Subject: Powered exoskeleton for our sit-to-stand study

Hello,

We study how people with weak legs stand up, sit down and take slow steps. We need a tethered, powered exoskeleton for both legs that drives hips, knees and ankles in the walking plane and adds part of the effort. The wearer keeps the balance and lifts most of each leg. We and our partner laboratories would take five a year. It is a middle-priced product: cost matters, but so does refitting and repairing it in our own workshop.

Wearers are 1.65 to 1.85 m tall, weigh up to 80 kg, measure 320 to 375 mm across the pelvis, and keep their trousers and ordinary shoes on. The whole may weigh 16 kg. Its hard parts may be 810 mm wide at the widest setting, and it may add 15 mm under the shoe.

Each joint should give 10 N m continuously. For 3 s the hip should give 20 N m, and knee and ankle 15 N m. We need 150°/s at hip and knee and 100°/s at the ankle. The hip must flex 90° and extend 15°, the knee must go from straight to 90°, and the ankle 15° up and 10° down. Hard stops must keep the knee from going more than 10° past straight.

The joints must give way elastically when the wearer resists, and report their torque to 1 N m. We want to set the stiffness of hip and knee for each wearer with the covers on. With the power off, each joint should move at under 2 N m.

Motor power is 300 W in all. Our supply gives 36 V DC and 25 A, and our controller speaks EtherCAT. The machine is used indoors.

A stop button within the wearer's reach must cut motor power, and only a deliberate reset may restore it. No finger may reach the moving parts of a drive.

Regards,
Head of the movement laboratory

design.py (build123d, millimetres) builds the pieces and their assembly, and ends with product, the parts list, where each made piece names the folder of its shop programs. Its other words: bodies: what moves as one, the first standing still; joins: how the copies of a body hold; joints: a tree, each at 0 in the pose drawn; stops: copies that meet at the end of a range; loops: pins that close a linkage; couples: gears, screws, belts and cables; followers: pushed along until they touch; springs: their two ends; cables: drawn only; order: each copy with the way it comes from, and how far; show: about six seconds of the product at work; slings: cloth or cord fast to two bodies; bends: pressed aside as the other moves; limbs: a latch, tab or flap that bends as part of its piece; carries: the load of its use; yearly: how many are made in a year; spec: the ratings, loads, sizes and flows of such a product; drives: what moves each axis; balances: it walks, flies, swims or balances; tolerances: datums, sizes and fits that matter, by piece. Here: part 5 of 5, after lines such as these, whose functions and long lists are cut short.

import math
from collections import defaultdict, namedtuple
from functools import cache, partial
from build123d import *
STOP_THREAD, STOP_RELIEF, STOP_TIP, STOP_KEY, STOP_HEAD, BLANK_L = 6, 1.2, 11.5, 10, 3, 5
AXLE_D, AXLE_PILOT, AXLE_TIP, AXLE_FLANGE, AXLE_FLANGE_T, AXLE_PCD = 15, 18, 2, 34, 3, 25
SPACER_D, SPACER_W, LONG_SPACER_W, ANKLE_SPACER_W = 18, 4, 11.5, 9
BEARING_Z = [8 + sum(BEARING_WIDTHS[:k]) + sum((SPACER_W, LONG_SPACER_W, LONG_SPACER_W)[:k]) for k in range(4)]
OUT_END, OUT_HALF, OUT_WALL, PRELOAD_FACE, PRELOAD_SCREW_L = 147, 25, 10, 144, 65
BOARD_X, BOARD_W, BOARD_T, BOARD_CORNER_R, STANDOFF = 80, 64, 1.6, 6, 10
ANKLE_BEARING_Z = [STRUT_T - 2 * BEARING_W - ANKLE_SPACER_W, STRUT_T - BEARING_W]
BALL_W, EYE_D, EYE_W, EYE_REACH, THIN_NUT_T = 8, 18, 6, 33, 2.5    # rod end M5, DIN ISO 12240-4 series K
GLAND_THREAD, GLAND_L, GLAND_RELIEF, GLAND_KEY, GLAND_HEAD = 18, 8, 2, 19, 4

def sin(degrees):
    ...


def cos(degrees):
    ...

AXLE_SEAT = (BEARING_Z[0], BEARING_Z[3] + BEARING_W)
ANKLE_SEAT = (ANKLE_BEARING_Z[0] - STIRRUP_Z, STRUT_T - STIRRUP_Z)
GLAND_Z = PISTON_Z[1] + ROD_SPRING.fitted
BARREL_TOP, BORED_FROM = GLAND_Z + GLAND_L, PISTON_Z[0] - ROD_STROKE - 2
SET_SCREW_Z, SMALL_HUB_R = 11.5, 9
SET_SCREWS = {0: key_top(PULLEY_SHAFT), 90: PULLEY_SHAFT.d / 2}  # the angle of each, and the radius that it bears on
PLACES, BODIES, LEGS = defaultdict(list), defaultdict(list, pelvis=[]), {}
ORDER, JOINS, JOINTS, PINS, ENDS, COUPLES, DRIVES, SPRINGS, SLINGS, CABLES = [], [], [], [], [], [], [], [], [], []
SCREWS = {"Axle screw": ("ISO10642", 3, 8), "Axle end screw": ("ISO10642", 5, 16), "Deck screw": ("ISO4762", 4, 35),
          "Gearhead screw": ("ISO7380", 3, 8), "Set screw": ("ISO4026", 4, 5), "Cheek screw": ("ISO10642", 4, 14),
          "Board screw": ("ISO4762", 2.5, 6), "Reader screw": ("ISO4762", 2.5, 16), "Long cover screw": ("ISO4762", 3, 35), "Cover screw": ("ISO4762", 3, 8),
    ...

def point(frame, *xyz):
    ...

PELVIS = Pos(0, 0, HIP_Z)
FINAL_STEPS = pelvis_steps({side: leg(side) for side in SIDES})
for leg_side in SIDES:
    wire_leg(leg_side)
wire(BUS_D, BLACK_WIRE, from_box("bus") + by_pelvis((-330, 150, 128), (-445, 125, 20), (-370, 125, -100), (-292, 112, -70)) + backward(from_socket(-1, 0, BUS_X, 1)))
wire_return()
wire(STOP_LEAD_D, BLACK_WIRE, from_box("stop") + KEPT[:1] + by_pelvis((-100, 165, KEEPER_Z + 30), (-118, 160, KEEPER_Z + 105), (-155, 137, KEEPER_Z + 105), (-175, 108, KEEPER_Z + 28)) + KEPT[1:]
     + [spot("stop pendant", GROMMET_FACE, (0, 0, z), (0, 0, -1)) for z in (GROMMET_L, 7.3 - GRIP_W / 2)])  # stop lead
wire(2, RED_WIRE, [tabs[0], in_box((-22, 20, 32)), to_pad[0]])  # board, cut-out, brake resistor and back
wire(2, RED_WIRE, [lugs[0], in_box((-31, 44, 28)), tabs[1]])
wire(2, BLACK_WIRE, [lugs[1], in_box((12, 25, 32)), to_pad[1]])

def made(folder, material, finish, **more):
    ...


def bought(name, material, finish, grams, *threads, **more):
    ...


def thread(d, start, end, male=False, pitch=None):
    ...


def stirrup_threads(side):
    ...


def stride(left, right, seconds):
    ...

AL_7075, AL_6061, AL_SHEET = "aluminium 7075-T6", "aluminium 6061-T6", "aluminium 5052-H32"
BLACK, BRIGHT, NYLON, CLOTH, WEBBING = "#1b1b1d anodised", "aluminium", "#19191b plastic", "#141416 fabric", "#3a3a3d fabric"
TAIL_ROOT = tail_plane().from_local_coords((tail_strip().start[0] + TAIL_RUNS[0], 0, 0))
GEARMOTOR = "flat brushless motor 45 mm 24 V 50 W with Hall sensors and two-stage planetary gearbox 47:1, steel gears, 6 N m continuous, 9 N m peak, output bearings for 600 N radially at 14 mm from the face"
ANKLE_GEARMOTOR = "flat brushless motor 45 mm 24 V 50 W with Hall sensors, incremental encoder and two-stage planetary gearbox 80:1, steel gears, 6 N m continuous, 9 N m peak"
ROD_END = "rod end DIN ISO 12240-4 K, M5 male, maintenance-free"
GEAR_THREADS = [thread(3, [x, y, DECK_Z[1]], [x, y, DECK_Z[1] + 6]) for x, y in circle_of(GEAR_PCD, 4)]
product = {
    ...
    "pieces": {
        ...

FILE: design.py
        "Roller pin": made("roller_pin", "bearing steel 100Cr6", "steel"),
        "Hip spring": made("hip_spring", "spring steel", "steel"),
        "Knee spring": made("knee_spring", "spring steel", "steel"),
        "Rod spring": made("rod_spring", "spring steel", "steel"),
        "Hip spring seat": made("hip_spring_seat", AL_7075, BRIGHT),
        "Knee spring seat": made("knee_spring_seat", AL_7075, BRIGHT),
        "Hip preload sleeve": made("hip_preload_sleeve", AL_7075, BRIGHT),
        "Knee preload sleeve": made("knee_preload_sleeve", AL_7075, BRIGHT),
        "Slider": made("slider", "acetal (POM)", "white plastic"),
        "Flat cable": made("flat_cable", "fabric", "#c9b458 fabric"),  # woven aramid tape
        "Belt cover": made("belt_cover", "PA12", NYLON),
        "Hip housing left": made("hip_housing_left", "PA12", NYLON),
        "Hip housing right": made("hip_housing_right", "PA12", NYLON),
        "Knee housing": made("knee_housing", "PA12", NYLON),
        "Board tray": made("board_tray", "PA12", NYLON),
        "Board case": made("board_case", "PA12", NYLON),
        "Disc cover": made("disc_cover", "PA12", NYLON),
        "Spring cover": made("spring_cover", "PA12", NYLON),
        "Controller board": made("controller_board", "FR4", "green plastic"),
        "Thigh rail": made("thigh_rail", AL_6061, BRIGHT),
        "Shank rail": made("shank_rail", AL_6061, BRIGHT),
        "Thigh bar": made("thigh_bar", AL_SHEET, BLACK),
        "Shank bar": made("shank_bar", AL_SHEET, BLACK),
        "Thigh cover left": made("thigh_cover_left", "PA12", NYLON),
        "Thigh cover right": made("thigh_cover_right", "PA12", NYLON),
        "Shank cover left": made("shank_cover_left", "PA12", NYLON),
        "Shank cover right": made("shank_cover_right", "PA12", NYLON),
        "Crank guard left": made("crank_guard_left", "PA12", NYLON),
        "Crank guard right": made("crank_guard_right", "PA12", NYLON),
        "Ankle strut left": made("ankle_strut_left", AL_7075, BRIGHT),
        "Ankle strut right": made("ankle_strut_right", AL_7075, BRIGHT),
        "Crank": made("crank", AL_7075, BRIGHT),
        "Rod barrel": made("rod_barrel", AL_7075, BLACK, threads=[thread(GLAND_THREAD, [0, 0, BARREL_TOP], [0, 0, GLAND_Z - 2])]),
        "Rod gland": made("rod_gland", "brass C360", "brass", threads=[thread(GLAND_THREAD, [0, 0, GLAND_Z], [0, 0, BARREL_TOP - GLAND_RELIEF], True)]),
        "Rod piston": made("rod_piston", "brass C360", "brass"),
        "Rod plunger": made("rod_plunger", "stainless steel 303", "stainless steel"),
        "Tube clamp": made("tube_clamp", AL_7075, BRIGHT),
        "Thigh cuff tube": made("thigh_cuff_tube", AL_6061, BRIGHT),
        "Shank cuff tube": made("shank_cuff_tube", AL_6061, BRIGHT),
        "Thigh cuff shell": made("thigh_cuff_shell", AL_6061, BLACK),
        "Shank cuff shell": made("shank_cuff_shell", AL_6061, BLACK),
        "Thigh cuff liner": made("thigh_cuff_liner", "foam", WEBBING),
        "Shank cuff liner": made("shank_cuff_liner", "foam", WEBBING),
        "Thigh cuff band left": made("thigh_cuff_band_left", "fabric", CLOTH),
        "Thigh cuff band right": made("thigh_cuff_band_right", "fabric", CLOTH),
        "Shank cuff band left": made("shank_cuff_band_left", "fabric", CLOTH),
        "Shank cuff band right": made("shank_cuff_band_right", "fabric", CLOTH),
        "Thigh cuff hook tape": made("thigh_cuff_hook_tape", "fabric", CLOTH),
        "Shank cuff hook tape": made("shank_cuff_hook_tape", "fabric", CLOTH),
        "Shank cuff tab": made("shank_cuff_tab", "fabric", CLOTH),
        "Stirrup left": made("stirrup_left", AL_SHEET, BLACK, threads=stirrup_threads(1)),
        "Stirrup right": made("stirrup_right", AL_SHEET, BLACK, threads=stirrup_threads(-1)),
        "Foot plate": made("foot_plate", AL_SHEET, BLACK),
        "Heel pad": made("heel_pad", "rubber", "black rubber"),
        "Toe pad": made("toe_pad", "rubber", "black rubber"),
        "Foot strap": made("foot_strap", "fabric", CLOTH),
        "Foot hook tape": made("foot_hook_tape", "fabric", CLOTH),
        "Instep strap": made("instep_strap", "fabric", WEBBING),
        "Hip bracket left": made("hip_bracket_left", AL_SHEET, BRIGHT),
        "Hip bracket right": made("hip_bracket_right", AL_SHEET, BRIGHT),
        "Pelvic brace left": made("pelvic_brace_left", "ABS", NYLON),
        "Pelvic brace right": made("pelvic_brace_right", "ABS", NYLON),
        "Pelvic hoop": made("pelvic_hoop", AL_6061, BLACK),
        "Brace sleeve": made("brace_sleeve", AL_6061, BRIGHT),
        "Brace liner left": made("brace_liner_left", "foam", WEBBING),
        "Brace liner right": made("brace_liner_right", "foam", WEBBING),

        "Corset left": made("corset_left", "fabric", CLOTH),
        "Corset right": made("corset_right", "fabric", CLOTH),
        "Corset tab": made("corset_tab", "fabric", CLOTH),
        "Seam tape": made("seam_tape", "fabric", WEBBING),
        "Waist strap left": made("waist_strap_left", "fabric", WEBBING),
        "Waist strap right": made("waist_strap_right", "fabric", WEBBING),
        "Pull tab": made("pull_tab", "fabric", WEBBING),
        "Back plate": made("back_plate", AL_6061, BLACK),
        "Junction cover": made("junction_cover", "PA12", NYLON),
        "Power board": made("power_board", "FR4", "green plastic"),
        "Stop housing": made("stop_housing", "PA12", NYLON),
        "Stop lid": made("stop_lid", "PA12", NYLON),
        "Lead keeper": made("lead_keeper", "fabric", CLOTH),
        "Gearmotor case": bought(GEARMOTOR, "steel", "steel", 270, *GEAR_THREADS),
        "Gearmotor shaft": bought(GEARMOTOR, "steel", "steel", 16),
        "Gearmotor rotor": bought(GEARMOTOR, "steel", "blackened steel", 48),
        "Small pulley": bought("flanged pulley HTD 5M, 15 teeth, for 15 mm belt, bore 8 with keyway, hard-anodised aluminium", "aluminium", "aluminium", 20,
                               *[thread(4, *[[round(d * cos(a), 3), round(d * sin(a), 3), SET_SCREW_Z] for d in (SMALL_HUB_R, r)]) for a, r in SET_SCREWS.items()]),
        "Shaft key": bought("parallel key DIN 6885 A 2 x 2 x 20", "steel", "steel", 0.6),
        "Hip toothed belt": bought("toothed belt HTD 475-5M-15, high-power grade with fibre-reinforced teeth", "rubber", "black rubber", 28),  # it pulls 235 N rated and 500 N at peak
        "Knee toothed belt": bought("toothed belt HTD 635-5M-15, high-power grade with fibre-reinforced teeth", "rubber", "black rubber", 38),
        "Ankle gearmotor case": bought(ANKLE_GEARMOTOR, "steel", "steel", 270, *GEAR_THREADS),
        "Ankle gearmotor shaft": bought(ANKLE_GEARMOTOR, "steel", "steel", 20),
        "Ankle gearmotor rotor": bought(ANKLE_GEARMOTOR, "steel", "blackened steel", 48),
        "Crank key": bought("parallel key DIN 6885 A 3 x 3 x 10", "steel", "steel", 0.7),
        "Rod end": bought(ROD_END, "steel", "steel", 10, thread(5, [0, 0, EYE_REACH - 20], [0, 0, EYE_REACH], True)),
        "Rod end ball": bought(ROD_END, "steel", "steel", 3),
        "Rod nut": {"bought": "ISO4035 M5"},
        "Heel nut": {"bought": "ISO7040 M5"},
        "Ankle encoder": bought("absolute magnetic encoder in a flanged case, 12 bit, 5 V supply, 3.3 V SPI", "aluminium", "aluminium", 20),
        "Ankle magnet ring": bought("ring magnet 26 x 19 x 2, magnetised across its diameter", "steel", "steel", 3.7),
        "Board insert": {"bought": "INSERT M2.5x4"},
        "Cover insert": {"bought": "INSERT M3x4"},
        "Pulley bearing inner ring": {"bought": "BEARING 6802"},
        "Pulley bearing outer ring": {"bought": "BEARING 6802"},
        "Bearing inner ring": {"bought": "BEARING 6002"},
        "Bearing outer ring": {"bought": "BEARING 6002"},
        "Needle bearing": bought("drawn cup needle bearing HK0509", "steel", "steel", 2),
        "Circlip": bought("circlip without lugs SB 24 x 1.2", "spring steel", "blackened steel", 1.1, flexible=True),
        "Lever pin": {"bought": "ISO2338 5x10"},
        "Slider pin": bought("grooved pin ISO 8740 5 x 28", "steel", "steel", 4.2),
        "Encoder magnet ring": bought("magnet ring 64 x 48 for an off-axis absolute encoder", "steel", "blackened steel", 14),
        "Magnetic encoder readhead": bought("absolute magnetic encoder readhead, 12 bit, 5 V supply, 3.3 V SPI", "FR4", "green plastic", 4),
        "Encoder disc": bought("optical encoder disc 2 inch, 2500 lines", "PET", "clear", 1),
        "Optical encoder reader": bought("incremental optical encoder module with index, 5 V, with plug", "PBT", "black plastic", 6),
        "Motor driver": bought("four-quadrant servo driver for brushless motors, 10 to 60 V, 9 A peak", "FR4", "blue plastic", 36),
        "Driver header": bought("board-to-board header 2 x 7, 2.54 mm, 10 mm stack, 3 A a pin", "PBT", "black plastic", 2),
        "Power connector": bought("connector XT30PW with plug, 15 A", "PA6", "#d9a520 plastic", 3),
        "Tether connector": bought("power inlet socket XT60PW with the tether's plug, 36 V 30 A", "PA6", "#d9a520 plastic", 8),
        "Signal connector": bought("connector JST GH 7-way, side entry, with plug, 1 A", "PA6", "white plastic", 0.5),
        "Stop connector": bought("connector JST GH 4-way, side entry, with plug, 1 A", "PA6", "white plastic", 0.3),
        "Readhead connector": bought("connector JST GH 6-way, top entry, with plug, 1 A", "PA6", "white plastic", 0.5),
        "Reader connector": bought("connector JST PH 5-way, side entry, with plug, 2 A", "PA6", "white plastic", 0.8),
        "Standoff": bought("hexagon standoff M2.5 x 10, male-female", "brass", "brass", 1.3, thread(2.5, [0, 0, 0], [0, 0, -5], True), thread(2.5, [0, 0, STANDOFF], [0, 0, STANDOFF - 6])),
        "Brake resistor": bought("wire-wound resistor 10 ohm 25 W in an aluminium case", "aluminium", "brass", 14),
        "Thermal cut-out": bought("bimetal thermal cut-out, opens at 60 C, 48 V DC 5 A", "aluminium", "black plastic", 5),
        "Emergency stop button": bought("latching emergency stop button, 16 mm, 2 NC, 60 V 1 A", "PA6", "#c0281e plastic", 23, thread(16, [0, 0, 0], [0, 0, -10], True, 1)),
        "Button nut": bought("ring nut M16 x 1 for a panel switch", "PA6", "black plastic", 1, thread(16, [0, 0, 0], [0, 0, 4], False, 1)),
        "Grommet": bought("sleeved grommet with strain relief, for a 7 mm hole and 3 mm cable", "rubber", "black rubber", 0.5),
        "Slot washer": bought("heavy washer DIN 7349 5.3 x 15 x 2", "steel", "steel", 2.4),
        "Buckle": bought("side-release buckle for 50 mm webbing", "acetal (POM)", "#77777a plastic", 26),
        "Instep buckle": bought("ladder buckle for 25 mm webbing", "aluminium", "aluminium", 6.5),
        "Preload screw": bought("socket cap screw M4 x 65, threaded up to the head", "steel", "blackened steel", 6, thread(4, [0, 0, 0], [0, 0, -PRELOAD_SCREW_L], True)),
        "Blanking screw": bought("set screw M6 x 0.75 x 5", "steel", "blackened steel", 0.8, thread(STOP_THREAD, [0, 0, 0], [0, 0, -BLANK_L], True)),
        "Hoop washer": {"bought": "ISO7089 M5"},
        "Nut": {"bought": "ISO10511 M4"},
        **{name: {"bought": f"{standard} M{d}x{length}"} for name, (standard, d, length) in SCREWS.items()},
    },
    "bodies": dict(BODIES),  # lengths, cuff places, preload and belt tension are set with tools and then clamped, so they are not listed as joints
    "joins": JOINS,
    "joints": JOINTS,
    "loops": PINS,
    "stops": ENDS,
    "couples": COUPLES,
    "drives": DRIVES,
    "springs": SPRINGS,
    "slings": SLINGS,
    "limbs": [{"name": "belt tail", "of": "Waist strap left-1", "box": [[0, -250, -300], [200, 0, TAIL_ROOT.Z]], "at": point(PELVIS, *TAIL_ROOT), "axis": [-1, 0, 0], "range": [0, 100]}],
    "followers": [{"joint": "belt tail", "between": ["belt tail", "Thigh cuff band left-1", "Thigh cuff liner-1", "Tube clamp-2"], "toward": -1}],  # the thigh lifts the hanging webbing
    "bends": [["Waist strap left-1", "Thigh cuff tube-1"]],  # the webbing folds round the tube
    # Supply: 36 V from the tether (XT60, 14 A rated, 22 A peak) to the power board. The drivers step it down, so that a hip's 5.3 A at rated speed take 3.5 A from it.
    # Motor rail, 36 V: through two 60 V transistor switches in series, each opened by its own contact of the stop button (stop lead, 4 cores, 5 mA) and closed
    #   only by the reset button, with a soft start; the shunt regulator clamps it at 40 V through a 1.5 A fuse, the thermal cut-out and the brake resistor;
    #   a 15 A fuse and a red and black 1.5 mm2 pair for each leg (XT30, 11 A peak), looped from the hip to the two controllers on the shin.
    # Logic rail, 36 V, 0.3 A: fused at 1 A ahead of the relays, carried by the third pair of the bus cable; each controller makes 5 V and 3.3 V of it.
    # Run line, 29 V, 2 mA: the bus cable's seventh core, live only while both stop relays hold. On each controller it gates the driver's enable input,
    #   past the processor, so that the stop button disables all six drivers even while back-driven motors keep the rail up.
    # Bus: tether, power board, right hip, ankle and knee, then left hip, knee and ankle.
    # Each drive: motor and Hall sensors - motor lead - driver (9 A peak) - header - controller. The controllers of knee and ankle lie in the case on the shin.
    # Hip and knee: the lever's magnetic encoder - readhead lead - controller's SPI; the joint's optical encoder - reader lead - controller's timer input,
    #   zeroed at start-up with the joint on a stop pin. Ankle: the joint's magnetic encoder - its lead - SPI; the motor's encoder - its lead - timer input,
    #   zeroed at start-up with the foot plate free. Each controller also reads the motor rail and the run line, and after a stop waits for a new command.
    # There are no brakes or fans.
    "cables": CABLES,
    "order": ORDER + FINAL_STEPS,
    "balances": True,  # it walks, but the wearer keeps the balance and lifts most of each leg
    "show": [stride((42, 62, 10), (-8, 8, 12), 0.9), stride((26, 6, -6), (-16, 18, -10), 0.7), stride((-8, 8, 12), (42, 62, 10), 0.9), stride((-16, 18, -10), (26, 6, -6), 0.7),
             stride((4, 8, 4), (4, 8, 4), 0.6), stride((80, 90, 10), (80, 90, 10), 1.4), stride((11, 25, 14), (3, 21, 18), 1.4)],
    "carries": [{"on": ["Foot plate-1", "Foot plate-2"], "newtons": 800}],  # an 80 kg wearer
    "tolerances": {**{piece: {"general": "ISO 2768-mK", "datums": [[0, AXLE_PCD / 2, 0]], "features": [{"at": [AXLE_D / 2, 0, sum(seat) / 2], "size": "h6", "ra": 0.8}]}
                      for piece, seat in (("Axle", AXLE_SEAT), ("Ankle axle", ANKLE_SEAT))},
                   **{piece: {"general": "ISO 2768-mK", "features": [{"at": [0, 0, z + 2], "size": "JS7", "ra": 0.8}]}
                      for piece, z in (("Hip output link", BEARING_Z[0]), ("Knee output link left", BEARING_Z[0]), ("Knee output link right", BEARING_Z[0]), ("Lever pulley", BEARING_Z[2]),
                                       ("Hip outer cheek", BEARING_Z[3]), ("Knee outer cheek", BEARING_Z[3]), ("Ankle strut left", ANKLE_BEARING_Z[1]), ("Ankle strut right", ANKLE_BEARING_Z[1]))},
                   **{piece: {"general": "ISO 2768-fH", "datums": [[SPACER_D / 2 - 0.7, 0, 0]], "features": [{"at": [SPACER_D / 2 - 0.7, 0, width], "place": 0.03}]}
                      for piece, width in (("Spacer", SPACER_W), ("Long spacer", LONG_SPACER_W), ("Ankle spacer", ANKLE_SPACER_W))}},
    "spec": {"grams": 12700, "volts": 36, "watts": 300},
}
